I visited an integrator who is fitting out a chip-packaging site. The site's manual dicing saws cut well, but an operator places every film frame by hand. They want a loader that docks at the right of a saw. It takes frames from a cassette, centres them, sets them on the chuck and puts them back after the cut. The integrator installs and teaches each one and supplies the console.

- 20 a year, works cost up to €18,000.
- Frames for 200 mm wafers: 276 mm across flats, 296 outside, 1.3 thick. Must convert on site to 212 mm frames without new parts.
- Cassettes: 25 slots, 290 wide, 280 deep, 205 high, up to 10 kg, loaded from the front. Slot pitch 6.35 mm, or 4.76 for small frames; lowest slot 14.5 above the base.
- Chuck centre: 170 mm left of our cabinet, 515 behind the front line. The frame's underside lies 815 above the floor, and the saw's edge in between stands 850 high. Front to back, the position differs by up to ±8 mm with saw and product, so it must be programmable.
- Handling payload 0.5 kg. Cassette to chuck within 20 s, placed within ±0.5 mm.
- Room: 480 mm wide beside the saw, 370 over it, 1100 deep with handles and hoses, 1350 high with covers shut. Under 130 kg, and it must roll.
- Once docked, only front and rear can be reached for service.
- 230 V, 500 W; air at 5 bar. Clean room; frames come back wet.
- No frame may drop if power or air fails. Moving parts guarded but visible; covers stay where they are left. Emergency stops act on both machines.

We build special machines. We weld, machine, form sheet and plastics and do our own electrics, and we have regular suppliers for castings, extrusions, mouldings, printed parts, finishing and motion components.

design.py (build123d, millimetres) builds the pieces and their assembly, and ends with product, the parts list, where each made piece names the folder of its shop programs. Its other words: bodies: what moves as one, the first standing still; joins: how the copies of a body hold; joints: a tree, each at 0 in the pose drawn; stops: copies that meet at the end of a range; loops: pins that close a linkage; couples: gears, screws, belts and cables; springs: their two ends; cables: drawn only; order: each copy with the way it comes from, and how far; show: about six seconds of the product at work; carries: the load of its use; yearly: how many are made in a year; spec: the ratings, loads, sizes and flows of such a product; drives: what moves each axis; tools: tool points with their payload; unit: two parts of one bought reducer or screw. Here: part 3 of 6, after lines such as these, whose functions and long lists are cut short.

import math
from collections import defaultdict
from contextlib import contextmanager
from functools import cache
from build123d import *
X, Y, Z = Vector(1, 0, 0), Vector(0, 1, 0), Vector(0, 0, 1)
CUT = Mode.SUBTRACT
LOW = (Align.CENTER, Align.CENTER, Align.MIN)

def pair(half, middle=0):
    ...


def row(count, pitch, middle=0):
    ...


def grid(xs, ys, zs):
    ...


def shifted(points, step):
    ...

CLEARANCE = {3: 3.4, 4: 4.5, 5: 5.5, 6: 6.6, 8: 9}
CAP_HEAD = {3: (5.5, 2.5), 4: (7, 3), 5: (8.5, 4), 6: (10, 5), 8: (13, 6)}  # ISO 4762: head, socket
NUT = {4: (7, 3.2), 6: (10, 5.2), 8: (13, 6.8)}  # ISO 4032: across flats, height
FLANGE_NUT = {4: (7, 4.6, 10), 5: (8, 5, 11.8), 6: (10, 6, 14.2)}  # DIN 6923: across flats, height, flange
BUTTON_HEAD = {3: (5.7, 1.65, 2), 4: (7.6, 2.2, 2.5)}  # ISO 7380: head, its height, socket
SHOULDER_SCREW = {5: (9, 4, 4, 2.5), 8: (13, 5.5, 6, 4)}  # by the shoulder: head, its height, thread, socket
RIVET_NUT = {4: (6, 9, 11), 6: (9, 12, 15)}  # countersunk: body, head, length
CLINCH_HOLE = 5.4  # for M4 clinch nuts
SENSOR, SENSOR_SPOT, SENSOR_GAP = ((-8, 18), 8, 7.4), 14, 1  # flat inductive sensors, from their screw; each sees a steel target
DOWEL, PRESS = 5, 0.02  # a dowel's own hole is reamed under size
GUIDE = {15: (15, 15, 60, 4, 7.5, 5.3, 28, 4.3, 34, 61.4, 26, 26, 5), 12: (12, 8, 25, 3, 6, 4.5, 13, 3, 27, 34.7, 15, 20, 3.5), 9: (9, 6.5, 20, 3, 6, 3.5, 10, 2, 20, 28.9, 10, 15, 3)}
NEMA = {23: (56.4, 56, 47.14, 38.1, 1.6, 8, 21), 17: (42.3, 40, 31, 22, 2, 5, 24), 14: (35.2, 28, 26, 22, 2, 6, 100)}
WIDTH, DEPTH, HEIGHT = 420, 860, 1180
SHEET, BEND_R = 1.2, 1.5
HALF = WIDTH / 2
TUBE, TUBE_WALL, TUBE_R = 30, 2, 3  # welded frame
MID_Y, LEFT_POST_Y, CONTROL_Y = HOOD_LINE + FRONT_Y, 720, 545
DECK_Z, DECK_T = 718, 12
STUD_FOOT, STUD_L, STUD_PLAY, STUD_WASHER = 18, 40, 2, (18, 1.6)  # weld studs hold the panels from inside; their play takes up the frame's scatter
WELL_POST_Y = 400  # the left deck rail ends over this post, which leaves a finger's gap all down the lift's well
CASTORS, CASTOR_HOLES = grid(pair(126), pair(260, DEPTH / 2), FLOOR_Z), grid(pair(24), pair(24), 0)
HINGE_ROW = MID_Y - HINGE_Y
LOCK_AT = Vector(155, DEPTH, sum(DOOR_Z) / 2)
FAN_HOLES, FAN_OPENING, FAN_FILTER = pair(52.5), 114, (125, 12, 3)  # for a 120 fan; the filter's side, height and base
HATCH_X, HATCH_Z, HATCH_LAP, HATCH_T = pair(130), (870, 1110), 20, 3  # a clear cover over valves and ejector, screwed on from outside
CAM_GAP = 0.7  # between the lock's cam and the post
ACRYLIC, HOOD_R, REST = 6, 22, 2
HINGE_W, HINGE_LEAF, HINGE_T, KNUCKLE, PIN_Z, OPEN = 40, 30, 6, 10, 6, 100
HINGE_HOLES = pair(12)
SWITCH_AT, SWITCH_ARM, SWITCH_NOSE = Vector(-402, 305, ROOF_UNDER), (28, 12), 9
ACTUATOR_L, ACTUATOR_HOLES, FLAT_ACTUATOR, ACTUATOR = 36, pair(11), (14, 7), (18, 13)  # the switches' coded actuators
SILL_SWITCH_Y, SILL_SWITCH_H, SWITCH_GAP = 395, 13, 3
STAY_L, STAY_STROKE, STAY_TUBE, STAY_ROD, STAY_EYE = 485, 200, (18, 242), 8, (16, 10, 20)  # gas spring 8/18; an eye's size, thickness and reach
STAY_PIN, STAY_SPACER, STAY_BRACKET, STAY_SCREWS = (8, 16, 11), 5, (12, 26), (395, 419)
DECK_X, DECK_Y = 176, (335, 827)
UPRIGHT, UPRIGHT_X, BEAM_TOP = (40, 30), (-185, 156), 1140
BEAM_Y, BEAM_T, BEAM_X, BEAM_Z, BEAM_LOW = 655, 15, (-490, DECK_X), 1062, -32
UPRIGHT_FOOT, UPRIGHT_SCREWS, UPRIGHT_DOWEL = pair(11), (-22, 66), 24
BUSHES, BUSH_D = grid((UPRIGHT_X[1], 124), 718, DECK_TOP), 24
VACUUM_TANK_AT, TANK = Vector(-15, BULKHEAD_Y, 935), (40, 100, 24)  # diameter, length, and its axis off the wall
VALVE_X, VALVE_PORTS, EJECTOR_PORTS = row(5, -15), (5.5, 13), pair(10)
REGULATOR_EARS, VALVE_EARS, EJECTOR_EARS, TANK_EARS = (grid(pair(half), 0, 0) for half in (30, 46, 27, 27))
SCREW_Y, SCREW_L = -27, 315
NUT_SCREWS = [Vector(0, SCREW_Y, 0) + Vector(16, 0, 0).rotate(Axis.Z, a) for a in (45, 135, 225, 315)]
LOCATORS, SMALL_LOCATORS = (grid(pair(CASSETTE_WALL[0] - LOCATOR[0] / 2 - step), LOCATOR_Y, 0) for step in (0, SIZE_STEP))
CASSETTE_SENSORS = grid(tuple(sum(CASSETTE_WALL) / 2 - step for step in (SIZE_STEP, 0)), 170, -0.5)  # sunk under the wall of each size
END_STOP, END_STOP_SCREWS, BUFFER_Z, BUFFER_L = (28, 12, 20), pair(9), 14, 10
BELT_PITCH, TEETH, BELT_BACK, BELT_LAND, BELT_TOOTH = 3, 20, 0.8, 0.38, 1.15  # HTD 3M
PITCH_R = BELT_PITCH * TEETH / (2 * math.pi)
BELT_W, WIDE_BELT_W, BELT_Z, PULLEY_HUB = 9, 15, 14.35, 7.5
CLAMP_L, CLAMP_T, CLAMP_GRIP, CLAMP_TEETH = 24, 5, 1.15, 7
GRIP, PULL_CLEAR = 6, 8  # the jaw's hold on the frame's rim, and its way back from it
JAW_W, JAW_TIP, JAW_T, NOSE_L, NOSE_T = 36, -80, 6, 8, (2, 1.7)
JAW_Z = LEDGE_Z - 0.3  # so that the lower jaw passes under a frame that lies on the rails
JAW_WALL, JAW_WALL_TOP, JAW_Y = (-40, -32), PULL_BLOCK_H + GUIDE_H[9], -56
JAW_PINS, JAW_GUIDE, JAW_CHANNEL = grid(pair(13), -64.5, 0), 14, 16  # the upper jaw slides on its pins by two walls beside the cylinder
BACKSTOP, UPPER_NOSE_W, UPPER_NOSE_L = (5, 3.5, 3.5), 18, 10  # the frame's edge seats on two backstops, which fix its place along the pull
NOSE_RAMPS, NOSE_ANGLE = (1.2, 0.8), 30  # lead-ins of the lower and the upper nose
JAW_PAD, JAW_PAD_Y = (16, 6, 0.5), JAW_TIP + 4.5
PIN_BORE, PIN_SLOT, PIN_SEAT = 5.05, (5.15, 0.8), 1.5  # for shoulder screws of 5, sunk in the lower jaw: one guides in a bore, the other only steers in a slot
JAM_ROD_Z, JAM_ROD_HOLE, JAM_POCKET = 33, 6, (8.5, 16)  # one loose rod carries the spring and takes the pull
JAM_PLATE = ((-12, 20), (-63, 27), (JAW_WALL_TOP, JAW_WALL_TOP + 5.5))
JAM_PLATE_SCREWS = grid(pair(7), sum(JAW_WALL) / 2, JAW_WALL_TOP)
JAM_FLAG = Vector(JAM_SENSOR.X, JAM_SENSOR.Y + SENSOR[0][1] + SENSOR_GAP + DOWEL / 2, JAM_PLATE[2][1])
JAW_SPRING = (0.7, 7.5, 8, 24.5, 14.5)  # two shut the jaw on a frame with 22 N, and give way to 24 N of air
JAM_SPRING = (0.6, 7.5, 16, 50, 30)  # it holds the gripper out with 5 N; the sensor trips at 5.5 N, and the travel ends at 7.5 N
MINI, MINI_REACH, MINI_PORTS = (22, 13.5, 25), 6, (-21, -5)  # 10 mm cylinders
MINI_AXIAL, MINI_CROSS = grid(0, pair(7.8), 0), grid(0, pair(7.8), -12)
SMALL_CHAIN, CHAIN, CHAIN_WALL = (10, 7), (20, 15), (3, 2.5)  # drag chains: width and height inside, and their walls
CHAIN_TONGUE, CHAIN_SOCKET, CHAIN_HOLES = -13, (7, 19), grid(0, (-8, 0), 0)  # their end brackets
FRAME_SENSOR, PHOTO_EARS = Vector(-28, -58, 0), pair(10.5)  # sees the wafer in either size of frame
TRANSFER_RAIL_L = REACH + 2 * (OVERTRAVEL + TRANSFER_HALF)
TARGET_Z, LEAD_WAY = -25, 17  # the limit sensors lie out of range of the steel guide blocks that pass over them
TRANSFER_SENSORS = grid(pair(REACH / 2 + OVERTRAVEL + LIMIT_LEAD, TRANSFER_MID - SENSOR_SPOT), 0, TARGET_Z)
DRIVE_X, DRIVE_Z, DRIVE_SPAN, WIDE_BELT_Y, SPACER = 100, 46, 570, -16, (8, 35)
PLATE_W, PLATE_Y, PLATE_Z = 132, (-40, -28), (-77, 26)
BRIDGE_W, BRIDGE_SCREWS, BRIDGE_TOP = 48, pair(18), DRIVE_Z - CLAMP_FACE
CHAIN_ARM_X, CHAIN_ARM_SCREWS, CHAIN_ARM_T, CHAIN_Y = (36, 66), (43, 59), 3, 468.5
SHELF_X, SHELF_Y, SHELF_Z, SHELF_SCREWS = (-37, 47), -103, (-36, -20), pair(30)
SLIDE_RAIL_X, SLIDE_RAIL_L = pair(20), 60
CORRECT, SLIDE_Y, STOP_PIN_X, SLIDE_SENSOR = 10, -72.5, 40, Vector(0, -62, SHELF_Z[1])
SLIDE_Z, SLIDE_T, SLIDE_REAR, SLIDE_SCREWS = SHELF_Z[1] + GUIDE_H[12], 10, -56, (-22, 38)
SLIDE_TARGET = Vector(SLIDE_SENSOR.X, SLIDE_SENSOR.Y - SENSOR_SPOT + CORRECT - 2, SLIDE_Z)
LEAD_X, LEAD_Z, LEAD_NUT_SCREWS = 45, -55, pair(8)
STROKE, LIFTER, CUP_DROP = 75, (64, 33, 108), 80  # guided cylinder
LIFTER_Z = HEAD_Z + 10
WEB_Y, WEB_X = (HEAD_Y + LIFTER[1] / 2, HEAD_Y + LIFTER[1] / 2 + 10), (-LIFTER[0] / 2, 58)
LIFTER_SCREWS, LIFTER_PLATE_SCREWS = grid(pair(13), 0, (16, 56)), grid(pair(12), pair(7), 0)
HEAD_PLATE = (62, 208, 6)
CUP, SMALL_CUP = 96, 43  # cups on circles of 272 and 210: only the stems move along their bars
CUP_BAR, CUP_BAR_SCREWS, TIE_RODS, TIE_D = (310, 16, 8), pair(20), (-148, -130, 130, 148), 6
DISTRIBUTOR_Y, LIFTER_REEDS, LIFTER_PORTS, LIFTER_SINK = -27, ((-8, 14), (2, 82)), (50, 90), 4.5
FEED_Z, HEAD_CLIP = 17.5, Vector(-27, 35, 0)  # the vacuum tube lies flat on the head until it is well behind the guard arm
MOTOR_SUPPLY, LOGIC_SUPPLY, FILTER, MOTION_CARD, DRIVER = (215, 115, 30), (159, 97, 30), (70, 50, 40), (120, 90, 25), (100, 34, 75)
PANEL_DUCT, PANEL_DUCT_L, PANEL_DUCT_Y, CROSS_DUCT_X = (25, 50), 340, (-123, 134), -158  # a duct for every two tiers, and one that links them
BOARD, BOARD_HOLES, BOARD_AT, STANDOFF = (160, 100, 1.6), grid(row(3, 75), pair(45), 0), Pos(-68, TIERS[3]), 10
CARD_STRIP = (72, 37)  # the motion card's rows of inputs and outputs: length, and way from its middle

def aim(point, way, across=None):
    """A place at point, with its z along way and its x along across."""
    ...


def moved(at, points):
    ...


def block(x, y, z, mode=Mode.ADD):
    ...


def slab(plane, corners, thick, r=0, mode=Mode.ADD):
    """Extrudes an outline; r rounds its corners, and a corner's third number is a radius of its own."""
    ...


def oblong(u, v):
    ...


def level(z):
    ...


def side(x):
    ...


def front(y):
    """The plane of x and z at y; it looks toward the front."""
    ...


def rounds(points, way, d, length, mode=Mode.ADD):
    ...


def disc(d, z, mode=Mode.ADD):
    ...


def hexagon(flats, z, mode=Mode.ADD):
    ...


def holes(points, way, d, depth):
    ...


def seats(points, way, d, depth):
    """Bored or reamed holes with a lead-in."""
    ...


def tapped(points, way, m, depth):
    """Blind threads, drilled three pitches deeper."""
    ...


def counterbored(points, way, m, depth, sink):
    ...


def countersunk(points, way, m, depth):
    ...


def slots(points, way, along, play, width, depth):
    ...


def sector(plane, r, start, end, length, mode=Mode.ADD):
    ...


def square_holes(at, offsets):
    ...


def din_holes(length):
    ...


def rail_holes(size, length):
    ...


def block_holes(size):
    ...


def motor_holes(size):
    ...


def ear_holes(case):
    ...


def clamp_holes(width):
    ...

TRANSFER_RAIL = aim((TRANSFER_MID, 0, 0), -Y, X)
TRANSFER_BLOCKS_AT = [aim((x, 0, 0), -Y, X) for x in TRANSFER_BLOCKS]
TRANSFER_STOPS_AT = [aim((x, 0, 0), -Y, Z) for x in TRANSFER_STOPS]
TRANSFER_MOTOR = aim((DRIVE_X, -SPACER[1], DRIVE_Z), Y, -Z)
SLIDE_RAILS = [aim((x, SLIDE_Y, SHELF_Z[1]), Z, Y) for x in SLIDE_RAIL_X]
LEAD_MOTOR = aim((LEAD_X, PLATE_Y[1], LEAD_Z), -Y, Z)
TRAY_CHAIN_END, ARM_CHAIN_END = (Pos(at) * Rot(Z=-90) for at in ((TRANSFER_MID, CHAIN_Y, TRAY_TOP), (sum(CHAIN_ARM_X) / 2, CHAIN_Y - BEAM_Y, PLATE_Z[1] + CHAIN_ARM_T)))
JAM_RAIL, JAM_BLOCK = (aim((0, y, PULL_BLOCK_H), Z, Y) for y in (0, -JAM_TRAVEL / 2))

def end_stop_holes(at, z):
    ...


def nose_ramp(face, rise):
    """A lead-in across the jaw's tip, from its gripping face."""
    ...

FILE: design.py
def make_lower_jaw():
    x, (wide, long, high) = pair(JAW_W / 2), BACKSTOP
    with BuildPart() as p:
        block(x, (JAW_TIP, JAW_WALL[1]), (JAW_Z - JAW_T, JAW_Z))
        block(x, (JAW_TIP, JAW_TIP + NOSE_L), (JAW_Z - JAW_T, JAW_Z - NOSE_T[0]), CUT)
        nose_ramp(JAW_Z, -NOSE_RAMPS[0])
        for edge in x:
            block((edge, edge - math.copysign(wide, edge)), (JAW_TIP + GRIP, JAW_TIP + GRIP + long), (JAW_Z, JAW_Z + high))
        block(x, JAW_WALL, (JAW_Z, JAW_WALL_TOP))
        tapped(JAM_PLATE_SCREWS, -Z, 3, 8)
        holes(shifted(JAW_PINS, Z * JAW_Z), -Z, 5, PIN_SEAT)
        holes(shifted(JAW_PINS, Z * JAW_Z), -Z, 4, JAW_T)  # M4
        countersunk(grid(0, JAW_Y, JAW_Z - JAW_T), Z, 3, JAW_T)
        holes(grid(0, JAW_WALL[1], JAM_ROD_Z), -Y, 4, JAW_WALL[1] - JAW_WALL[0])  # M4
    return p.part


def make_upper_jaw():
    half, neck = JAW_W / 2, UPPER_NOSE_W / 2
    root, rear = JAW_TIP + UPPER_NOSE_L, JAW_WALL[0] - 1
    with BuildPart() as p:
        slab(level(0), [(-neck, JAW_TIP), (neck, JAW_TIP), (neck, root, 3.5), (half, root), (half, rear), (-half, rear), (-half, root), (-neck, root, 3.5)], JAW_T)
        for sign in (-1, 1):
            block((sign * JAW_CHANNEL / 2, sign * half), (root, rear), (JAW_T, JAW_GUIDE))
        block(pair(half), (JAW_TIP, JAW_TIP + NOSE_L), (NOSE_T[1], JAW_T), CUT)
        block(pair(half), (JAW_TIP, JAW_TIP + NOSE_L), (0, JAW_PAD[2]), CUT)  # seat of the pad
        nose_ramp(JAW_PAD[2], NOSE_RAMPS[1])
        seats([JAW_PINS[0] + Z * JAW_GUIDE], -Z, PIN_BORE, JAW_GUIDE)
        slots(JAW_PINS[1:], Z, X, PIN_SLOT[1], PIN_SLOT[0], JAW_GUIDE)
        holes(grid(0, JAW_Y, 0), Z, 7, JAW_T)
        holes(shifted(MINI_AXIAL, Y * JAW_Y), Z, 3, JAW_T)  # M3
    return p.part


JAM_BLOCK_SCREWS = moved(JAM_BLOCK, block_holes(9))


def make_jam_plate():
    """It hangs the gripper on the guide's block, and carries the sensor's flag and the jaw's stop screw."""
    x, y, (low, top) = JAM_PLATE
    with BuildPart() as p:
        slab(level(low), oblong(x, y), top - low, 2)
        holes(JAM_BLOCK_SCREWS + JAM_PLATE_SCREWS, Z, CLEARANCE[3], top - low)
        holes(grid(0, JAW_Y, low), Z, 4, top - low)  # M4
        seats([JAM_FLAG], -Z, DOWEL - PRESS, top - low)
    return p.part


def make_jaw_pad():
    with BuildPart() as p:
        Box(*JAW_PAD, align=LOW)
    return p.part


def coil(wire, outside, coils, free, fitted):
    disc(outside, (0, fitted))
    holes(grid(0, 0, 0), Z, outside - 2 * wire, fitted)


def make_spring():
    with BuildPart() as p:
        coil(*JAW_SPRING)
    return p.part


def make_jam_spring():
    with BuildPart() as p:
        coil(*JAM_SPRING)
    return p.part


# ================================================================ A5 transfer, A6 correction, A7 pick-up
SPACER_SEATS = moved(TRANSFER_MOTOR, shifted(motor_holes(23), Z * SPACER[1]))


def make_beam():
    with BuildPart() as p:
        block(BEAM_X, (0, BEAM_T), (BEAM_LOW, BEAM_TOP - BEAM_Z))
        holes(moved(TRANSFER_RAIL, grid(rail_holes(15, TRANSFER_RAIL_L), 0, 0)), Y, 4, BEAM_T)  # M4
        counterbored(grid(UPRIGHT_X, 0, UPRIGHT_SCREWS), Y, 6, BEAM_T, 6.5)
        seats(grid(UPRIGHT_X, BEAM_T, UPRIGHT_DOWEL), -Y, DOWEL - PRESS, BEAM_T)
        holes(SPACER_SEATS, Y, 5, BEAM_T)  # M5
        holes([s for at in TRANSFER_STOPS_AT for s in end_stop_holes(at, 0)] + TRANSFER_SENSORS, Y, 3, BEAM_T)  # M3
        holes(shifted(TRANSFER_SENSORS, -X * LEAD_WAY), Y, 8, BEAM_T)  # for their leads
        slots(grid(DRIVE_X - DRIVE_SPAN, 0, DRIVE_Z), Y, X, 8, 6, BEAM_T)  # the idler is tensioned in this slot
    return p.part


PLATE_T, PLATE_MID = PLATE_Y[1] - PLATE_Y[0], sum(PLATE_Y) / 2
TRANSFER_BLOCK_SCREWS = [s - Y * PLATE_T for at in TRANSFER_BLOCKS_AT for s in moved(at, block_holes(15))]
LEAD_MOTOR_SCREWS = moved(LEAD_MOTOR, shifted(motor_holes(14), Z * PLATE_T))


def make_transfer_carriage():
    with BuildPart() as p:
        slab(front(PLATE_Y[1]), oblong(pair(PLATE_W / 2), PLATE_Z), PLATE_T, 2)
        counterbored(TRANSFER_BLOCK_SCREWS, Y, 4, PLATE_T, 4.5)
        counterbored(grid(SHELF_SCREWS, PLATE_Y[1], sum(SHELF_Z) / 2), -Y, 5, PLATE_T, 5.5)
        seats(grid(LEAD_X, PLATE_Y[1], LEAD_Z), -Y, NEMA[14][3] + 0.1, PLATE_T)  # NEMA 14
        counterbored(LEAD_MOTOR_SCREWS, Y, 3, PLATE_T, 3.5)
        holes(grid(0, PLATE_Y[1], TARGET_Z), -Y, 4, PLATE_T)  # M4, the sensors' target
        tapped(grid(BRIDGE_SCREWS + CHAIN_ARM_SCREWS, PLATE_MID, PLATE_Z[1]), -Z, 3, 6.5)
    return p.part


def make_belt_bridge():
    with BuildPart() as p:
        block(pair(BRIDGE_W / 2), (PLATE_Y[0], -1), (PLATE_Z[1], BRIDGE_TOP))
        block(pair(BRIDGE_W / 2), pair(WIDE_BELT_W / 2 + 0.3, WIDE_BELT_Y), (BRIDGE_TOP - CLAMP_GRIP, BRIDGE_TOP), CUT)
        holes(grid(0, tuple(WIDE_BELT_Y + y for y in clamp_holes(WIDE_BELT_W)), BRIDGE_TOP), -Z, 3, BRIDGE_TOP - PLATE_Z[1])  # M3
        holes(grid(BRIDGE_SCREWS, PLATE_MID, BRIDGE_TOP), -Z, CLEARANCE[3], BRIDGE_TOP - PLATE_Z[1])
    return p.part


def make_chain_arm():
    with BuildPart() as p:
        slab(level(PLATE_Z[1]), oblong(CHAIN_ARM_X, (CHAIN_Y - BEAM_Y - CHAIN[0] / 2 - CHAIN_WALL[0], PLATE_Y[1])), CHAIN_ARM_T, 2)
        holes(grid(CHAIN_ARM_SCREWS, PLATE_MID, PLATE_Z[1]), Z, CLEARANCE[3], CHAIN_ARM_T)
        holes(moved(ARM_CHAIN_END, CHAIN_HOLES), -Z, 3, CHAIN_ARM_T)  # M3
    return p.part

def make_shelf():
    top = SHELF_Z[1]
    with BuildPart() as p:
        block(SHELF_X, (SHELF_Y, PLATE_Y[0]), SHELF_Z)
        tapped([s for at in SLIDE_RAILS for s in moved(at, grid(rail_holes(12, SLIDE_RAIL_L), 0, 0))] + [SLIDE_SENSOR], -Z, 3, 8)
        seats(grid(STOP_PIN_X, SLIDE_Y, top), -Z, DOWEL - PRESS, top - SHELF_Z[0])
        tapped(grid(SHELF_SCREWS, PLATE_Y[0], sum(SHELF_Z) / 2), -Y, 5, 15)
    return p.part


SLIDE_BLOCK_SCREWS = [s + Z * SLIDE_T for at in SLIDE_RAILS for s in moved(at, block_holes(12))]


def make_slide_table():
    with BuildPart() as p:
        block(SHELF_X, (WEB_Y[1], SLIDE_REAR), (SLIDE_Z, SLIDE_Z + SLIDE_T))
        counterbored(SLIDE_BLOCK_SCREWS, -Z, 3, SLIDE_T, 5)
        slots(grid(STOP_PIN_X, SLIDE_Y, SLIDE_Z), Z, Y, 2 * CORRECT - 1, DOWEL + 1, SLIDE_T)  # its ends meet the stop pin
        holes([SLIDE_TARGET], Z, 4, SLIDE_T)  # M4, the sensor's target
        tapped(grid(SLIDE_SCREWS, WEB_Y[1], SLIDE_Z + SLIDE_T / 2), Y, 4, 12)
    return p.part


def make_slide_web():
    near, thick = WEB_Y[0], WEB_Y[1] - WEB_Y[0]
    with BuildPart() as p:
        slab(front(WEB_Y[1]), oblong(WEB_X, (PLATE_Z[0], SLIDE_Z + SLIDE_T + 2)), thick, 2)
        counterbored(grid(SLIDE_SCREWS, near, SLIDE_Z + SLIDE_T / 2), Y, 4, thick, 4.5)
        holes(shifted(LIFTER_SCREWS, Vector(0, near, LIFTER_Z)), Y, 4, thick)  # M4
        holes(grid(LEAD_X, near, LEAD_Z), Y, 8, thick)
        holes(grid(LEAD_X, near, tuple(LEAD_Z + z for z in LEAD_NUT_SCREWS)), Y, CLEARANCE[3], thick)
    return p.part


def make_pick_up_plate():
    width, length, thick = HEAD_PLATE
    with BuildPart() as p:
        slab(level(-thick), oblong(pair(width / 2), pair(length / 2)), thick, 4)
        holes(LIFTER_PLATE_SCREWS + grid(CUP_BAR_SCREWS, pair(CUP), 0), -Z, CLEARANCE[4], thick)
        holes(grid(0, DISTRIBUTOR_Y, 0), -Z, 5, thick)  # M5
        holes([HEAD_CLIP], -Z, 3, thick)  # M3
    return p.part


def make_cup_bar():
    length, width, thick = CUP_BAR
    with BuildPart() as p:
        Box(length, width, thick, align=LOW)
        holes(grid(pair(CUP) + pair(SMALL_CUP), 0, 0), Z, 8.2, thick)
        holes(grid(CUP_BAR_SCREWS, 0, 0), Z, 4, thick)  # M4
        holes(grid(TIE_RODS, -width / 2, thick / 2), Y, CLEARANCE[3], width)
    return p.part


def make_tie_rod():
    half = CUP - CUP_BAR[1] / 2
    with BuildPart() as p:
        disc(TIE_D, pair(half))
        for sign in (-1, 1):
            tapped(grid(0, 0, sign * half), -sign * Z, 3, 10)
    return p.part


# ================================================================ bought: fasteners
def shank(m, length, top=0):
    with BuildSketch(Plane.XZ) as half:
        Polygon((0, top), (0, -length), (m * 0.39, -length), (m / 2, m * 0.11 - length), (m / 2, top), align=None)
    revolve(half.sketch, Axis.Z)


@cache
def make_cap_screw(m, length):
    head, socket = CAP_HEAD[m]
    with BuildPart() as p:
        disc(head, (0, m))
        chamfer(p.edges().sort_by(Axis.Z)[-1], m / 12)
        shank(m, length)
        hexagon(socket, (0.45 * m, m), CUT)
    return p.part


@cache
def make_flat_screw(m, length):
    with BuildPart() as p:
        with Locations((0, 0, -0.62 * m)):
            Cone(m / 2, 1.12 * m, 0.62 * m, align=LOW)
        shank(m, length, -0.62 * m)
        hexagon(m / 2 + 0.5, (-0.44 * m, 0), CUT)
    return p.part


def make_button_screw(m, length):
    head, high, socket = BUTTON_HEAD[m]
    with BuildPart() as p:
        disc(head, (0, high))
        fillet(p.edges().sort_by(Axis.Z)[-1], 0.8 * high)
        shank(m, length)
        hexagon(socket, (0.35 * high, high), CUT)
    return p.part


def make_set_screw():
    with BuildPart() as p:
        shank(3, 4)
        hexagon(1.5, (-1.5, 0), CUT)
    return p.part


def make_shoulder_screw(d, length, thread):
    head, high, m, socket = SHOULDER_SCREW[d]
    with BuildPart() as p:
        disc(head, (0, high))
        disc(d, (-length, 0))
        shank(m, length + thread, -length)
        hexagon(socket, (0.4 * high, high), CUT)
    return p.part


def make_washer(outer, bore, thick):
    with BuildPart() as p:
        disc(outer, (0, thick))
        Hole(bore / 2)
    return p.part


def make_nut(m, flats=None, height=None):
    flats, height = (flats, height) if flats else NUT[m]
    with BuildPart() as p:
        hexagon(flats, (0, height))
        Hole(m / 2)
    return p.part


def make_flange_nut(m):
    flats, height, rim = FLANGE_NUT[m]
    with BuildPart() as p:
        hexagon(flats, (0, height))
        disc(rim, (0, 0.2 * m))
        Hole(m / 2)
    return p.part


WASHER_NUT_H = STUD_WASHER[1] + NUT[6][1]


def make_washer_nut():
    with BuildPart() as p:
        disc(STUD_WASHER[0], (0, STUD_WASHER[1]))
        hexagon(NUT[6][0], (STUD_WASHER[1], WASHER_NUT_H))
        Hole(6 / 2)
    return p.part


def make_clinch_nut():
    with BuildPart() as p:
        disc(7.9, (0, 2))
        disc(CLINCH_HOLE, (-0.9, 0))
        Hole(4 / 2)
    return p.part


def make_rivet_nut(m):  # without the collar that setting folds behind the wall
    body, head, length = RIVET_NUT[m]
    with BuildPart() as p:
        disc(body, (-length, 0))
        with Locations((0, 0, (body - head) / 2)):
            Cone(body / 2, head / 2, (head - body) / 2, align=LOW)
        Hole(m / 2)
        disc(m + 0.7, (m + 1 - length, 0), CUT)
    return p.part


def make_screw_lock_nut():
    with BuildPart() as p:
        hexagon(16, (0, 8))
        Hole(10 / 2)
        holes(grid(0, 8, 4), -Y, 3, 1.5)  # its set screw bears on a brass pad
    return p.part


def make_weld_stud():
    with BuildPart() as p:
        disc(STUD_FOOT, (0, 1))
        disc(6, (0, STUD_L))
        chamfer(p.edges().sort_by(Axis.Z)[-1], 0.8)
    return p.part


def make_dowel(d, length):
    with BuildPart() as p:
        disc(d, (0, length))
        chamfer(p.edges().filter_by(GeomType.CIRCLE), d / 10)
    return p.part


def make_outer_ring(outer, land, height):
    with BuildPart() as p:
        disc(outer, (0, height))
        Hole(land / 2 + 0.2)
        disc(land + 6.02, pair(1.51, height / 2), CUT)  # race
    return p.part


def make_inner_ring(land, bore, height):
    with BuildPart() as p:
        disc(land, (0, height))
        disc(land + 6, pair(1.5, height / 2))  # row of balls
        Hole(bore / 2)
    return p.part


EXTERNAL_CIRCLIP_T = 0.8  # ring thickness
EXTERNAL_CIRCLIP_LUG = 3.2  # height of the lugs, across the ring
EXTERNAL_CIRCLIP_B = 1.5  # ring's width opposite the gap
EXTERNAL_CIRCLIP_HOLE = 1.2  # plier holes
EXTERNAL_CIRCLIP_WIDE = 2.4  # width of a lug, along the ring
EXTERNAL_CIRCLIP_GROOVE = 7.6  # groove diameter
EXTERNAL_CIRCLIP_GAP = 1.8  # gap between the lugs, fitted


def make_external_circlip_ring():
    inner = EXTERNAL_CIRCLIP_GROOVE / 2  # it sits on the groove's floor
    across = EXTERNAL_CIRCLIP_GAP / 2 + EXTERNAL_CIRCLIP_WIDE / 2  # from the middle to a plier hole
    with BuildPart() as ring:
        with BuildSketch() as flat:
            with Locations((0, 0.2 * EXTERNAL_CIRCLIP_B)):
                Circle(inner + 0.8 * EXTERNAL_CIRCLIP_B)  # off centre: the ring thins towards its lugs
            with Locations((-across, -0.6 * inner), (across, -0.6 * inner)):
                Rectangle(EXTERNAL_CIRCLIP_WIDE, inner + EXTERNAL_CIRCLIP_LUG, align=(Align.CENTER, Align.MAX))
            Circle(inner + EXTERNAL_CIRCLIP_LUG, mode=Mode.INTERSECT)
            Circle(inner, mode=Mode.SUBTRACT)
            Rectangle(EXTERNAL_CIRCLIP_GAP, inner + 2 * EXTERNAL_CIRCLIP_LUG, align=(Align.CENTER, Align.MAX), mode=Mode.SUBTRACT)
            fillet(flat.vertices(), 0.15 * EXTERNAL_CIRCLIP_B)
            down = math.sqrt((inner + EXTERNAL_CIRCLIP_LUG - EXTERNAL_CIRCLIP_HOLE) ** 2 - across**2)
            with Locations((-across, -down), (across, -down)):
                Circle(EXTERNAL_CIRCLIP_HOLE / 2, mode=Mode.SUBTRACT)  # for the pliers
        extrude(amount=EXTERNAL_CIRCLIP_T)
    return ring.part


def make_earth_lug():
    with BuildPart() as p:
        disc(12, (0, 1))
        block((0, 12), pair(2.5), (0, 1))
        rounds(grid(11, 0, 0.5), X, 5, 7)
        Hole(6.4 / 2)
    return p.part


def make_standoff():
    with BuildPart() as p:
        hexagon(5.5, (0, STANDOFF))
        disc(3, (-6, 0))
        disc(3, (STANDOFF - 7, STANDOFF), CUT)
    return p.part


def make_motor_spacer():
    flats, length = SPACER
    with BuildPart() as p:
        hexagon(flats, (0, length))
        disc(5, (length, length + 10))
        disc(5, (0, 10), CUT)
    return p.part


def make_buffer(d):
    with BuildPart() as p:
        disc(d, (0, d))
        chamfer(p.edges().sort_by(Axis.Z)[-1], 0.5)
        shank(4, 10)
    return p.part


def make_rest():
    with BuildPart() as p:
        with Locations((0, 0, -REST)):
            Cone(3.35, 4, REST, align=LOW)
    return p.part


def make_seal(size):
    with BuildPart() as p:
        Box(*size, align=LOW)
    return p.part


def make_clip(ring, bore):
    with BuildPart() as p:
        block((-4.5, ring.X), pair(4), (0, 1))
        rounds([ring - Y * 4], Y, 2 * ring.Z, 8)
        holes([ring - Y * 4], Y, bore, 8)
        holes(grid(0, 0, 0), Z, CLEARANCE[3], 1)
    return p.part


# ================================================================ bought: fittings
def hinge_leaf(sign):
    block(pair(HINGE_W / 2), (sign * (KNUCKLE / 2 + 0.3), sign * HINGE_LEAF), (0, HINGE_T))
    countersunk(grid(HINGE_HOLES, sign * HINGE_ROW, HINGE_T), -Z, 4, HINGE_T)


def knuckle(x0, x1, sign):
    rounds(grid(x0, 0, PIN_Z), X, KNUCKLE, x1 - x0)
    block((x0, x1), (sign, sign * KNUCKLE), (0, HINGE_T))


def make_fixed_leaf():
    with BuildPart() as p:
        hinge_leaf(1)
        knuckle(-HINGE_W / 2, -10, 1)
        knuckle(10, HINGE_W / 2, 1)
        rounds(grid(-10, 0, PIN_Z), X, 5, 20)
        sector(Plane((-9, 0, PIN_Z), x_dir=Y, z_dir=X), 4, 0, 40, 18)  # stop key
    return p.part


def make_moving_leaf():
    with BuildPart() as p:
        hinge_leaf(-1)
        knuckle(-9.9, 9.9, -1)
        holes(grid(-10, 0, PIN_Z), X, 5, 20)
        sector(Plane((-9.1, 0, PIN_Z), x_dir=Y, z_dir=X), 4.1, -3, 40 + OPEN, 18.2, CUT)
    return p.part


LOCK_L = TUBE
CAM_SEAT = -LOCK_L - SHEET - CAM_GAP


def make_lock_barrel():
    with BuildPart() as p:
        disc(23, (0, 2.5))
        disc(19, (-LOCK_L, 0))
        disc(13.1, (-6, 2.5), CUT)
        disc(10.1, (-LOCK_L, 0), CUT)
        sector(level(-20), 7.6, -90, 40, 10, CUT)
    return p.part


def make_lock_plug():
    with BuildPart() as p:
        disc(13, (-6, 2.5))
        disc(10, (CAM_SEAT, 0))
        sector(level(-19.9), 7.5, 0, 40, 9.8)  # stop key
        block(pair(3.5), pair(3.5), (CAM_SEAT - 2, -LOCK_L))
        block(pair(3.75), pair(1), (-5, 2.5), CUT)
        holes(grid(0, 0, CAM_SEAT - 2), Z, 4, 9)
    return p.part


def make_lock_cam():
    with BuildPart() as p:
        slab(level(-2), oblong((-8, 35), pair(8)), 2, 4)
        block(pair(3.5), pair(3.5), (-2, 0), CUT)
    return p.part


def make_foot():
    with BuildPart() as p:
        disc(50, (0, 4))
        with Locations((0, 0, 4)):
            Cone(25, 9, 12, align=LOW)
        hexagon(12, (16, 22))
        disc(8, (22, 102))
        hexagon(4, (97, 102), CUT)  # it is set from inside the cabinet
    return p.part


def make_castor_fork():
    with BuildPart() as p:
        slab(level(-2), oblong(pair(30), pair(30)), 2, 4)
        disc(40, (-10, -2))
        block((-18, 16), pair(14.6), (-13, -10))
        for y in (-12.6, 14.6):
            slab(front(y), [(16, -13), (-18, -13), (-31, -45), (-27, -53), (-15, -53)], 2)
        rounds(grid(-23, -17, -45), Y, 6, 34)
        holes(CASTOR_HOLES, -Z, 6.2, 2)
    return p.part


def make_castor_wheel():
    with BuildPart() as p:
        rounds(grid(-23, -10, -45), Y, 50, 20)
        fillet(p.edges().filter_by(GeomType.CIRCLE), 3)
        rounds(grid(-23, -12.5, -45), Y, 16, 25)
        holes(grid(-23, -12.5, -45), Y, 6.05, 25)
    return p.part


def make_cable_bush():
    with BuildPart() as p:
        disc(BUSH_D + 5, (0, 2))
        disc(BUSH_D, (-DECK_T, 0))
        Hole(BUSH_D / 2 - 1.5)
    return p.part


def make_gland(d, flats, bore):  # without the rubber insert that closes on the lines
    with BuildPart() as p:
        disc(flats - 1, (0, 22))
        fillet(p.edges().sort_by(Axis.Z)[-1], 3)
        hexagon(flats, (0, 4))
        disc(d, (-10, 0))
        Hole(bore / 2)
    return p.part


def make_duct(width, height, length, screws):
    with BuildPart() as p:
        block(pair(width / 2), pair(length / 2), (0, height))
        block(pair(width / 2 - 1.5), pair(length / 2), (1.5, height), CUT)
        for y in row(int(length // 25), 25):
            block(pair(width / 2), pair(4, y), (9, height), CUT)
        if length == PANEL_DUCT_L:  # the last fingers are broken out, for the cross duct
            block(pair(width / 2), (length / 2 - 30, length / 2), (1.5, height), CUT)
        holes(grid(0, screws, 0), Z, CLEARANCE[4], 1.5)
    return p.part


def make_filter_case():
    wide, high, base = FAN_FILTER
    corners = grid(FAN_HOLES, FAN_HOLES, 0)
    with BuildPart() as p:
        slab(level(0), oblong(pair(wide / 2), pair(wide / 2)), high, 6)
        disc(FAN_OPENING, (0, high - 2), CUT)
        for y in row(13, 8):  # the grille, which snaps off
            slots(grid(0, y, high), -Z, X, 2 * round(math.sqrt(53**2 - y**2)), 6, 2)
        for y in row(9, 12):  # finger guard under the mat
            block(pair(FAN_OPENING / 2 + 1), pair(1, y), (0, base))
        holes(corners, Z, CLEARANCE[4], base)
        holes(shifted(corners, Z * base), Z, 9, high)
    return p.part


def make_filter_mat():
    with BuildPart() as p:
        disc(FAN_OPENING, (FAN_FILTER[2], FAN_FILTER[1] - 2))
    return p.part


def stay_eye(sign):
    outer, thick, reach = STAY_EYE
    rounds(grid(-thick / 2, 0, 0), X, outer, thick)
    block(pair(thick / 2), pair(5), (0, sign * reach))
    holes(grid(-thick / 2, 0, 0), X, STAY_PIN[0] + 0.1, thick)


def make_stay_tube():
    (d, length), reach = STAY_TUBE, STAY_EYE[2]
    with BuildPart() as p:
        stay_eye(-1)
        disc(d, (-reach - length, -reach))
        disc(d - 2, (-reach - length + 20, -reach - 3), CUT)
        disc(STAY_ROD + 0.05, (-reach - length, -reach - length + 20), CUT)
    return p.part


def make_stay_rod():
    piston = STAY_L - STAY_EYE[2] - STAY_TUBE[1] + 20
    with BuildPart() as p:
        stay_eye(1)
        disc(STAY_ROD, (STAY_EYE[2], piston))
        disc(STAY_TUBE[0] - 2.05, (piston, piston + 12))
    return p.part


def make_chain_end(chain):
    (wide, high), (cheek, floor) = chain, CHAIN_WALL
    with BuildPart() as p:
        block(pair(wide / 2 + cheek), (CHAIN_TONGUE, CHAIN_SOCKET[0]), (0, floor))
        block(pair(wide / 2 + cheek), CHAIN_SOCKET, (0, high + 2 * floor))
        block(pair(wide / 2), CHAIN_SOCKET, (floor, floor + high), CUT)
        countersunk(shifted(CHAIN_HOLES, Z * floor), -Z, 3, floor)
    return p.part


# ================================================================ bought: guides and drives
def make_guide(size, length):
    width, height, _, m, mouth, sink = GUIDE[size][:6]
    with BuildPart() as p:
        block(pair(length / 2), pair(width / 2), (0, height))
        for sign in (-1, 1):  # ball tracks
            block(pair(length / 2), (sign * width * 0.42, sign * width / 2), (height * 0.55, height * 0.75), CUT)
        holes(grid(rail_holes(size, length), 0, 0), Z, m + 0.5, height)
        holes(grid(rail_holes(size, length), 0, height), -Z, mouth, sink)
    return p.part


def make_guide_block(size):
    width, height, _, m, _, _, top, gap, body, length, _, _, deep = GUIDE[size]
    with BuildPart() as p:
        block(pair(length / 2), pair(body / 2), (gap, top - 0.5))  # with its wipers
        block(pair(length / 3), pair(body / 2), (gap, top))
        block(pair(length / 2), pair(width / 2 + 0.03), (0, height + 0.03), CUT)
        for sign in (-1, 1):  # rows of balls
            block(pair(length / 2), (sign * (width * 0.42 + 0.03), sign * (width / 2 + 0.03)), (height * 0.55 + 0.03, height * 0.75 - 0.03))
        holes(block_holes(size), -Z, m, deep)
    return p.part


def make_motor(size):
    wide, length, _, pilot, rise, shaft, _ = NEMA[size]
    with BuildPart() as p:
        Box(wide, wide, length, align=(Align.CENTER, Align.CENTER, Align.MAX))
        chamfer(p.edges().filter_by(Axis.Z), 2.5)
        if size == 23:
            for corner in motor_holes(size):  # room for the screws' heads
                block(*((v - math.copysign(4.8, v), math.copysign(wide, v)) for v in (corner.X, corner.Y)), (-length, -5), CUT)
        holes(motor_holes(size), -Z, *((5.1, 5) if size == 23 else (3, 4.5)))
        disc(pilot, (0, rise))
        block(pair(8), (-wide / 2 - 5, -wide / 2), (2 - length, 9 - length))  # keyed socket
        disc(wide / 2 + 0.5, (6.9 - length, -6.9), CUT)
        disc(shaft + 0.05, (-length, rise), CUT)
    return p.part


def make_rotor(size, tail=0):
    wide, length, _, _, _, shaft, reach = NEMA[size]
    with BuildPart() as p:
        disc(shaft, (-length - tail, reach))
        disc(wide / 2, (7 - length, -7))
        if size != 14:
            block((shaft / 2 - 0.5, shaft), pair(shaft), (reach - 18, reach), CUT)  # flat
    return p.part


BRAKE_L, ENCODER_L = 29, 18


def make_brake():
    with BuildPart() as p:
        disc(56, (-BRAKE_L, 0))
        disc(57, (-9, -8), CUT)  # air gap
        disc(44, (-9, -8))
        block(pair(5), (-33, -26), (-24, -16))
        Hole(8.05 / 2)
    return p.part


def make_encoder():
    with BuildPart() as p:
        disc(42, (-ENCODER_L, 0))
        block(pair(12), (-30, 0), (-ENCODER_L + 2, -3))
        holes(grid(0, 0, 0), -Z, 8.05, ENCODER_L - 2)
    return p.part


def make_ball_screw():  # without its ball track
    with BuildPart() as p:
        disc(12, (0, SCREW_L))
        disc(10, (-36, 0))
        disc(8, (-51, SCREW_L + 10))
        disc(9, (SCREW_L + 7, SCREW_L + 7.9), CUT)  # circlip groove
        disc(7.6, (SCREW_L + 7, SCREW_L + 7.9))
    return p.part


def make_ball_nut():
    with BuildPart() as p:
        disc(40, (-10, 0))
        block(pair(20), pair(15), (-10, 0), Mode.INTERSECT)
        disc(24, (0, 30))
        Hole(12 / 2)
        holes(shifted(NUT_SCREWS, -Y * SCREW_Y), -Z, 4.5, 10)
    return p.part


def make_coupling():
    with BuildPart() as p:
        disc(25, (0, 30))
        for z in (11, 17):  # flexing discs
            disc(26, (z, z + 2), CUT)
            disc(18, (z, z + 2))
        Hole(8 / 2)
        for z in (0, 20):  # clamp slits
            block((0, 13), pair(0.5), (z, z + 10), CUT)
            rounds(grid(8, -1, z + 5), Y, 3, 2)
    return p.part


def make_lead_nut():
    with BuildPart() as p:
        disc(23, (-5, 0))
        disc(12, (-22, 0))
        disc(14, (-18, -10))  # spring collar against backlash
        Hole(6 / 2)
        holes(grid(0, LEAD_NUT_SCREWS, 0), -Z, 3, 5)
    return p.part


def toothed_rim(width, middle):
    tip = PITCH_R - BELT_LAND
    with BuildSketch(level(middle - width / 2 - 0.65)) as teeth:
        Circle(tip)
        with PolarLocations(tip, TEETH):
            Polygon((0.3, 1.1), (-1.3, 0.7), (-1.3, -0.7), (0.3, -1.1), align=None, mode=CUT)
    extrude(teeth.sketch, amount=width + 1.3)
    for sign in (-1, 1):
        disc(23, sorted((middle + sign * (width / 2 + 0.65), middle + sign * (width / 2 + 1.85))))


def make_pulley(width, bore):
    with BuildPart() as p:
        disc(14 if bore < 8 else 15, (-width / 2 - 1.85 - PULLEY_HUB, -width / 2 - 1))
        toothed_rim(width, 0)
        Hole(bore / 2)
        holes(grid(0, 0, -width / 2 - 1.85 - PULLEY_HUB / 2), X, 3, 8)
    return p.part


def make_idler(width):
    with BuildPart() as p:
        toothed_rim(width, 0)
        Hole(8.05 / 2)
    return p.part


def idler_top(width):
    return width / 2 + 3.5


def make_idler_sleeve(width, stand):
    rim = width / 2 + 2.3
    with BuildPart() as p:
        disc(11, (-stand, -rim))
        disc(8, pair(rim))
        disc(11, (rim, idler_top(width)))
        Hole(5.1 / 2)
    return p.part


def on_belt(span, s, h):
    """The point s along a belt's pitch line and h outside it; the pulleys stand at 0 and span."""
    half = span + math.pi * PITCH_R
    sign, s = (1, s % (2 * half)) if s % (2 * half) < half else (-1, s % half)
    turn = max(s - span, 0) / PITCH_R
    x, y = min(s, span) + (PITCH_R + h) * math.sin(turn), (PITCH_R + h) * math.cos(turn)
    return (x, y) if sign > 0 else (span - x, -y)


def make_belt(span, width):
    tooth = ((-0.95, 0), (-0.5, BELT_TOOTH), (0.5, BELT_TOOTH), (0.95, 0))
    inside = [on_belt(span, k * BELT_PITCH + s, -BELT_LAND - deep) for k in range(round(2 * span / BELT_PITCH) + TEETH) for s, deep in tooth]
    with BuildPart() as p:
        with BuildSketch(level(-width / 2)):
            with Locations((span / 2, 0)):
                SlotCenterToCenter(span, 2 * (PITCH_R + BELT_BACK))
            Polygon(*inside[::-1], align=None, mode=CUT)
        extrude(amount=width)
    return p.part


# ================================================================ bought: pneumatics
def make_mini_cylinder(stroke, mounting):
    long, wide, high = MINI
    with BuildPart() as p:
        block(pair(wide / 2), pair(long / 2), (-high, 0))
        holes(grid(0, 0, -4), -Z, 10.05, stroke + 6)
        holes(grid(0, 0, 0), -Z, 6.05, 4)
        if mounting == "axial":  # the jaw's springs push it back
            rounds(grid(wide / 2, 0, MINI_PORTS[0]), X, 6, 7)  # push-in fitting
            holes(MINI_AXIAL, -Z, 3.3, high)
        else:
            for z in MINI_PORTS:  # elbows with flow controls, which stay under the rails
                block((wide / 2, wide / 2 + 7.5), (-3, 8), pair(3, z))
            holes(shifted(MINI_CROSS, X * wide / 2), -X, 3.3, wide)
            for y in pair(long / 2 + 1.5):  # reed switches
                block(pair(2), pair(1.5, y), (-high + 2, -4))
    return p.part


def make_mini_piston(stroke):
    with BuildPart() as p:
        disc(10, (-stroke - 10, -stroke - 4))
        disc(6, (-stroke - 4, MINI_REACH))
        holes(grid(0, 0, MINI_REACH), -Z, 3, 8)
    return p.part


def make_lifter():
    wide, thick, high = LIFTER
    with BuildPart() as p:
        Box(*LIFTER, align=LOW)
        holes(grid(0, 0, 8), Z, 16.05, STROKE + 10)
        holes(grid(0, 0, 0), Z, 8.05, 8)
        holes(grid(pair(23), 0, 0), Z, 10.05, high)
        counterbored(shifted(LIFTER_SCREWS, -Y * thick / 2), Y, 4, thick, LIFTER_SINK)
        rounds(grid(wide / 2, -8, LIFTER_PORTS), X, 9, 14)  # flow controls, the lower with a pilot check valve
        for y, z in LIFTER_REEDS:  # reed switches
            block((-wide / 2 - 5, -wide / 2), pair(2, y), (z, z + 20))
    return p.part


def make_lifter_piston():
    wide, thick, high = LIFTER
    with BuildPart() as p:
        block(pair(wide / 2 - 1), pair(12.5), (-10, -2))
        disc(8, (-2, STROKE + 8))
        disc(16, (STROKE + 8, STROKE + 18))
        rounds(grid(pair(23), 0, -2), Z, 10, high)
        holes(shifted(LIFTER_PLATE_SCREWS, -Z * 10), Z, 4, 8)
    return p.part


STEM_L = CUP_DROP - HEAD_PLATE[2] - 10


def make_cup_stem():
    with BuildPart() as p:
        hexagon(12, (0, 4))
        disc(9, (4, 16))
        rounds(grid(0, 0, 11), X, 7, 11)  # elbow for a 4 mm tube
        disc(8, (-34, 0))
        disc(4.5, (-STEM_L, -34))
        disc(7, (-STEM_L, 8 - STEM_L))
        holes(grid(0, 0, -STEM_L), Z, 5, 5.5)
        holes(grid(0, 0, -STEM_L), Z, 2, STEM_L + 12)
        holes(grid(0, 0, 11), X, 2, 11)
    return p.part


def make_cup():
    with BuildPart() as p:
        disc(5, (0, 4.5))
        hexagon(8, (-3, 0))
        disc(6.6, (-6, -3))
        with Locations((0, 0, -10)):
            Cone(5, 3.3, 4, align=LOW)
            Cone(4.6, 1, 1.4, align=LOW, mode=CUT)
        Hole(2 / 2)
    return p.part


def make_distributor():
    with BuildPart() as p:
        disc(5, (-5, 0))
        block(pair(7), pair(8), (0, 14))
        rounds(grid(-12, pair(4), 7), X, 7, 24)
        disc(8, (14, FEED_Z + 3.5))
        rounds(grid(0, 0, FEED_Z), -X, 6.8, 12)  # swivel elbow
    return p.part


def lugs(points, thick=3):
    for at in points:
        block(pair(6, at.X), pair(6, at.Y), (0, thick))
    holes(points, Z, CLEARANCE[4], thick)


def make_regulator():
    with BuildPart() as p:
        block(pair(21), pair(14), (0, 36))
        rounds(grid(0, -14, 18), -Y, 30, 62)  # filter bowl
        rounds(grid(0, 14, 18), Y, 24, 30)  # knob
        rounds(grid(0, 0, 36), Z, 26, 10)  # pressure switch with display
        rounds(grid(-25, 0, 24), X, 10, 50)
        rounds(grid(0, -9, 12), X, 7, 25)  # second outlet, for the ejector
        rounds(grid(0, -76, 18), -Y, 6, 8)  # drain
        block(pair(30), pair(6), (0, 3))
        lugs(REGULATOR_EARS)
    return p.part


def make_valve_block():
    with BuildPart() as p:
        block(pair(40), pair(20), (0, 18))
        for x in VALVE_X:  # dump valve, three cylinder valves, and the pressure switch behind the dump valve
            block(pair(6, x), (-20, 38), (18, 30))
        rounds(grid(VALVE_X[:4], -20, VALVE_PORTS), -Y, 7, 8)
        lugs(VALVE_EARS)
    return p.part


def make_ejector():
    with BuildPart() as p:
        block(pair(21), pair(35), (0, 16))
        block(pair(14), (5, 33), (16, 28))  # vacuum switch
        rounds(grid(EJECTOR_PORTS, -35, 8), -Y, 9, 10)  # air and vacuum
        lugs(EJECTOR_EARS)
    return p.part


def make_reservoir():
    d, length, axis = TANK
    with BuildPart() as p:
        rounds(grid(0, -length / 2, axis), Y, d, length)
        fillet(p.edges().filter_by(GeomType.CIRCLE), 8)
        rounds(grid(0, -length / 2 - 10, axis), Y, 11, length + 20)  # push-in fittings
        block(pair(12), pair(6), (0, 10))
        block(pair(TANK_EARS[1].X), pair(6), (0, 3))
        lugs(TANK_EARS)
    return p.part


def make_panel_socket():
    with BuildPart() as p:
        hexagon(19, (0, 4))
        disc(16, (-14, 10))
        holes(grid(0, 0, 10), -Z, 11, 10)
    return p.part


# ================================================================ bought: electrics
def make_flat_sensor(face):
    x, wide, high = SENSOR
    with BuildPart() as p:
        block(x, pair(wide / 2), (0, high))
        holes(grid(0, 0, 0), Z, 3.2, high)
        holes(grid(0, 0, high), -Z, 6, 3)
        holes([Vector(SENSOR_SPOT, 0, high) if face == Z else Vector(x[1], 0, high / 2)], -face, 5, 0.2)  # sensing face
    return p.part


def make_cassette_sensor():
    with BuildPart() as p:
        disc(8, (-36, 0))
        disc(6.5, (-42, -36))
    return p.part


def make_mouth_sensor():
    with BuildPart() as p:
        disc(12, (-40, 0))
        disc(9, (-48, -40))
        holes(grid(pair(2.3), 0, 0), -Z, 4, 0.5)  # lenses
    return p.part


def make_photo_sensor():
    with BuildPart() as p:
        block(pair(5.5), pair(14), (0, 4))
        block(pair(5.5), pair(7), (4, 18))
        holes(grid(0, pair(3), 18), -Z, 4, 0.5)  # lenses
        holes(grid(0, PHOTO_EARS, 0), Z, 3.2, 4)
    return p.part


def make_barrel_switch():
    with BuildPart() as p:
        disc(18, (-52, SWITCH_NOSE))
        hexagon(24, (0, 4))
        disc(13, (-60, -52))
    return p.part


def make_hood_switch():
    with BuildPart() as p:
        block(pair(6.5), pair(18), (0, SILL_SWITCH_H))
        counterbored(grid(0, pair(11), SILL_SWITCH_H), -Z, 4, SILL_SWITCH_H, 4.5)
    return p.part


def make_actuator():
    with BuildPart() as p:
        block(pair(ACTUATOR[1] / 2), pair(ACTUATOR_L / 2), (0, ACTUATOR[0]))
        holes(grid(0, ACTUATOR_HOLES, 0), Z, CLEARANCE[3], ACTUATOR[0])
    return p.part


def make_flat_actuator():
    wide, high = FLAT_ACTUATOR
    with BuildPart() as p:
        block(pair(wide / 2), pair(ACTUATOR_L / 2), (0, high))
        countersunk(grid(0, ACTUATOR_HOLES, high), -Z, 3, high)
    return p.part


def make_stop_button():
    with BuildPart() as p:
        disc(30, (13, 27))
        fillet(p.edges().sort_by(Axis.Z)[-1], 5)
        disc(20, (0, 5))
        disc(16, (-12, 13))
        disc(15, (-28, -12))
    return p.part


def make_inlet():
    with BuildPart() as p:
        block(pair(15.5), pair(25.75), (0, 3))
        block(pair(25), pair(6), (0, 3))
        block(pair(13.5), pair(23.5), (-24, 0))
        block(pair(12), pair(8, -13.5), (-14, 3), CUT)
        block(pair(10), pair(6.5, 14), (3, 6))
        rounds(grid(pair(7), -15, -14) + grid(0, -11, -14), Z, 2.5, 12)
        countersunk(grid(pair(20), 0, 3), -Z, 3, 3)
    return p.part


def make_fan():
    with BuildPart() as p:
        slab(level(0), oblong(pair(60), pair(60)), 25, 6)
        Hole(115.6 / 2)
        disc(42, (0, 24))
        block(pair(59), pair(3), (0, 3.4))
        block(pair(3), pair(59), (0, 3.4))
        with Locations((0, 0, 14)):
            with PolarLocations(37, 7):
                Box(36, 28, 1.5, rotation=(30, 0, 0))
        holes(grid(FAN_HOLES, FAN_HOLES, 0), Z, 4.3, 25)
    return p.part


def make_case(case, vents=0, plugs=1):
    long, wide, high = case
    with BuildPart() as p:
        Box(*case, align=LOW)
        lugs(ear_holes(case))
        for x in row(vents, 9, -10) if vents else ():
            block(pair(2, x), pair(wide / 2 - 12), (high - 1, high), CUT)
        for x in (long / 2 - 10, 10 - long / 2)[:plugs]:  # keyed terminal plugs
            block(pair(6, x), pair(min(wide / 2 - 4, 30)), (high, high + 8))
    return p.part


def make_motion_card():
    (length, aside), high = CARD_STRIP, MOTION_CARD[2]
    with BuildPart() as p:
        add(make_case(MOTION_CARD, 0, 2))
        for y in pair(aside):  # keyed terminal plugs of the inputs and outputs
            block(pair(length / 2), pair(5, y), (high, high + 8))
    return p.part


def make_din_rail(length):
    with BuildPart() as p:
        slab(side(-length / 2), [(-17.5, 7.5), (-17.5, 6.5), (-13.5, 6.5), (-13.5, 0), (13.5, 0), (13.5, 6.5), (17.5, 6.5), (17.5, 7.5), (12.5, 7.5), (12.5, 1), (-12.5, 1), (-12.5, 7.5)], length)  # EN 60715, 35 x 7.5
        holes(din_holes(length), Z, CLEARANCE[4], 1)
    return p.part


def make_din_unit(width, height, depth):
    with BuildPart() as p:
        block(pair(width / 2), pair(height / 2), (3, depth - 16))
        block(pair(width / 2), pair(min(22, height / 2 - 8)), (3, depth))
        block(pair(width / 2), pair(17.5), (6.5, 7.5), CUT)
        block(pair(width / 2), pair(15), (3, 7.5), CUT)
        holes(grid(row(int(width // 7), 6.5), pair(height / 2 - 4), depth - 16), -Z, 4, 3)  # terminal screws
    return p.part


def make_cam_screw():
    with BuildPart() as p:
        disc(12, (0, 1))
        hexagon(8, (1, 4))
        shank(4, 8)
    return p.part


# ================================================================ the copies, in their order of assembly
places, bodies, joins, steps = defaultdict(list), defaultdict(list), [], [[]]
bodies["frame"] = []


def copy_of(name, at, body):
    places[name].append(at)
    bodies[body].append(f"{name}-{len(places[name])}")
    return bodies[body][-1]


def step(copies, way, travel=30):
    if way is None:
        how = {"in_place": "wound"}  # endless belts, laid on with the idler slack, the transfer belt before its motor is screwed on
    elif isinstance(way, list):
        how = {"path": [list(move) for move in way]}
    else:
        how = {"from": list(way), "travel": travel}
    steps[-1].append({"put": copies, **how})
    return copies


def put(name, spots, way=Z, body="frame", travel=30, singly=False):
    """Copies of one piece; each comes along way, or along its own z times a number."""
    spots = spots if isinstance(spots, list) else [spots]
    if singly or isinstance(way, int):
        return [put(name, at, Plane(at).z_dir * way if isinstance(way, int) else way, body, travel)[0] for at in spots]
    return step([copy_of(name, at, body) for at in spots], way, travel)


def put_unit(parts, at, way=Z, travel=30):
    """The parts of one bought unit: name, body and, if it differs, the place."""
    return step([copy_of(name, own[0] if own else at, body) for name, body, *own in parts], way, travel)


def fasten(name, at, points, way, body="frame", travel=None, onward=()):
    """Screws whose shanks point along way, or nuts that go on along it; onward: the rest of their way out."""
    way = (at * Pos(way)).position - at.position
    travel = travel or (int(name.rpartition("x")[2]) + 12 if "screw" in name else 14)
    return put(name, [aim(p, -way) for p in moved(at, points)], [-way * travel, *onward] if onward else -way, body, travel, True)


def join(kind, firsts, seconds):
    seconds = seconds * len(firsts) if len(seconds) == 1 else seconds
    joins.extend([a, b, kind] for a, b in zip(firsts, seconds))


@contextmanager
def group(name, way, travel=60):
    steps.append([])
    yield
    built = steps.pop()
    steps[-1].append({"group": name, "steps": built})
    step(["@" + name], way, travel)

def dowels(name, points, way, holder, body="frame"):
    """Pins that start at points, deep in their holder, and stand out along way."""
    join("press", put(name, [aim(p, way) for p in points], way, body), holder)


def clinch_nuts(points, way, sheet, body="frame"):
    """Their bodies stand on the sheet's far face, toward way."""
    join("press", put("Clinch nut", [aim(p, way) for p in points], way, body), sheet)


def rivet_nuts(m, points, way, tubes):
    join("press", put(f"Rivet nut M{m}", [aim(p, way) for p in points], way, travel=16), tubes)  # set with a riveting tool


def earth_stud(at, body, lug):
    put("Nut M6", aim(at - Y * 3, -Y), -Y, body, 45)
    put("Earth lug", aim(at - Y * (3 + NUT[6][1]), -Y, lug), -Y, body, 40)
    fasten("Flange nut M6", Location(), [at - Y * (4 + NUT[6][1])], Y, body, 40)


def glands(points, way, thick):
    """Their domes stand toward way, their nuts behind the sheet."""
    put("Cable gland", [aim(p, way) for p in points], way)
    put("Gland nut", [aim(p - way * thick, -way) for p in points], -way)


def clip(at, body, name="Cable clip"):
    put(name, at, 1, body, 12)
    fasten("Button screw M3x6", at, grid(0, 0, 1), -Z, body)


def air_units(units):
    for name, (at, ears) in units.items():
        put(name, at, 1)
        fasten("Cap screw M4x8", at, shifted(ears, Z * 3), -Z)


def guide(name, size, length, at, blocks, body, screw, end=1):
    """The rail is screwed down first; its blocks then run on from its end."""
    base = {"slide": "transfer", "gripper": "puller"}.get(body, "frame")
    put(name, at, 1, base)
    fasten(screw, at, grid(rail_holes(size, length), 0, GUIDE[size][1] - GUIDE[size][5]), -Z, base)
    for spot in blocks:
        put(name + " block", spot, Plane(at).x_dir * end, body, length)


def sensors(name, at, points, way, along, body="frame"):
    spots = [at * aim(p, way, along) for p in points]
    put(name, spots, Plane(spots[0]).z_dir, body)
    fasten("Cap screw M3x10", at, shifted(points, way * (SENSOR[2] - 3)), -way, body)


def idler(name, at, body, width, stand, plate, screw):
    """An idler whose middle stands off its plate, bolted through a slot."""
    at = at * Pos(0, 0, stand)
    copies = put_unit([(name + " sleeve", "frame"), (name, body)], at, Plane(at).z_dir)
    fasten(screw, at, grid(0, 0, idler_top(width)), -Z)
    fasten("Flange nut M5", at, grid(0, 0, -stand - plate), Z, travel=20)
    return copies[1]


def pulley(name, at, body, width, bore):
    copies = put(name, at, 1, body)
    put("Set screw", at * aim((bore / 2 - 0.5 + 4, 0, -width / 2 - 1.85 - PULLEY_HUB / 2), X), 1, body, 8)
    return copies[0]


def end_stop(at, facing):
    with group(f"end stop {len(places['End stop']) + 1}", Plane(at).z_dir):
        stopper = put("End stop", at, 1)
        if facing:
            stopper = put("Small buffer", at * aim((0, facing * END_STOP[1] / 2, BUFFER_Z), facing * Y), 1)
    fasten("Cap screw M3x20", at, grid(END_STOP_SCREWS, 0, END_STOP[2] - 6), -Z)
    return stopper[0]


def chain_end(name, at, body):
    put(name, at, 1, body, 8)
    fasten("Flat screw M3x8", at, shifted(CHAIN_HOLES, Z * CHAIN_WALL[1]), -Z, body)


def studded(name, points, way):
    """A panel with studs welded to its inside; they point along way."""
    panel = put(name, Location(), -way)
    join("weld", panel * len(points), put("Weld stud", [aim(p, way) for p in points], way))
    return panel


def stud_nuts(points, way):
    """Tightened to 1.5 N m, which the tube's wall bears; their toothed washers earth the panels. In service the open front, the door, the hatch and the hoods reach them."""
    for p in points:
        onward = ()
        if way.X and p.Y > CONTROL_Y and p.Z < DECK_Z:  # through the door's opening
            onward = (way * 20, Z * (LOCK_AT.Z - p.Z), Y * (DEPTH + 20 - p.Y))
        elif way.X and p.Y > WELL_POST_Y and DECK_Z > p.Z > LOCK_AT.Z:  # from under the deck
            onward = (-Z * 42, -Y * 180)
        elif way == -Y and p.Z < DECK_Z:
            onward = (-X * math.copysign(60, p.X), Z * (LOCK_AT.Z - p.Z), Y * 100)
        elif way == -Y and abs(p.X) < HALF:  # round the bulkhead's edge, from above
            onward = (-Y * 40, -X * math.copysign(60, p.X), Z * (HEIGHT + 20 - p.Z))
        elif way == -Z and p.Y > DECK_Y[1] and HATCH_X[0] < p.X:  # through the hatch's opening
            onward = (-Z * 60, Y * 60)
        elif way == -Z:
            onward = (Y * math.copysign(80, CONTROL_Y - p.Y),)
        fasten("Washer nut M6", Location(), [p + way * TUBE], -way, travel=STUD_L - TUBE + 2, onward=onward)


def fan_filter(at, screw):
    put_unit([("Filter case", "door"), ("Filter mat", "door")], aim(at, Y, X), Y)
    fasten(screw, O, square_holes(at + Y * FAN_FILTER[2], FAN_HOLES), -Y, "door")
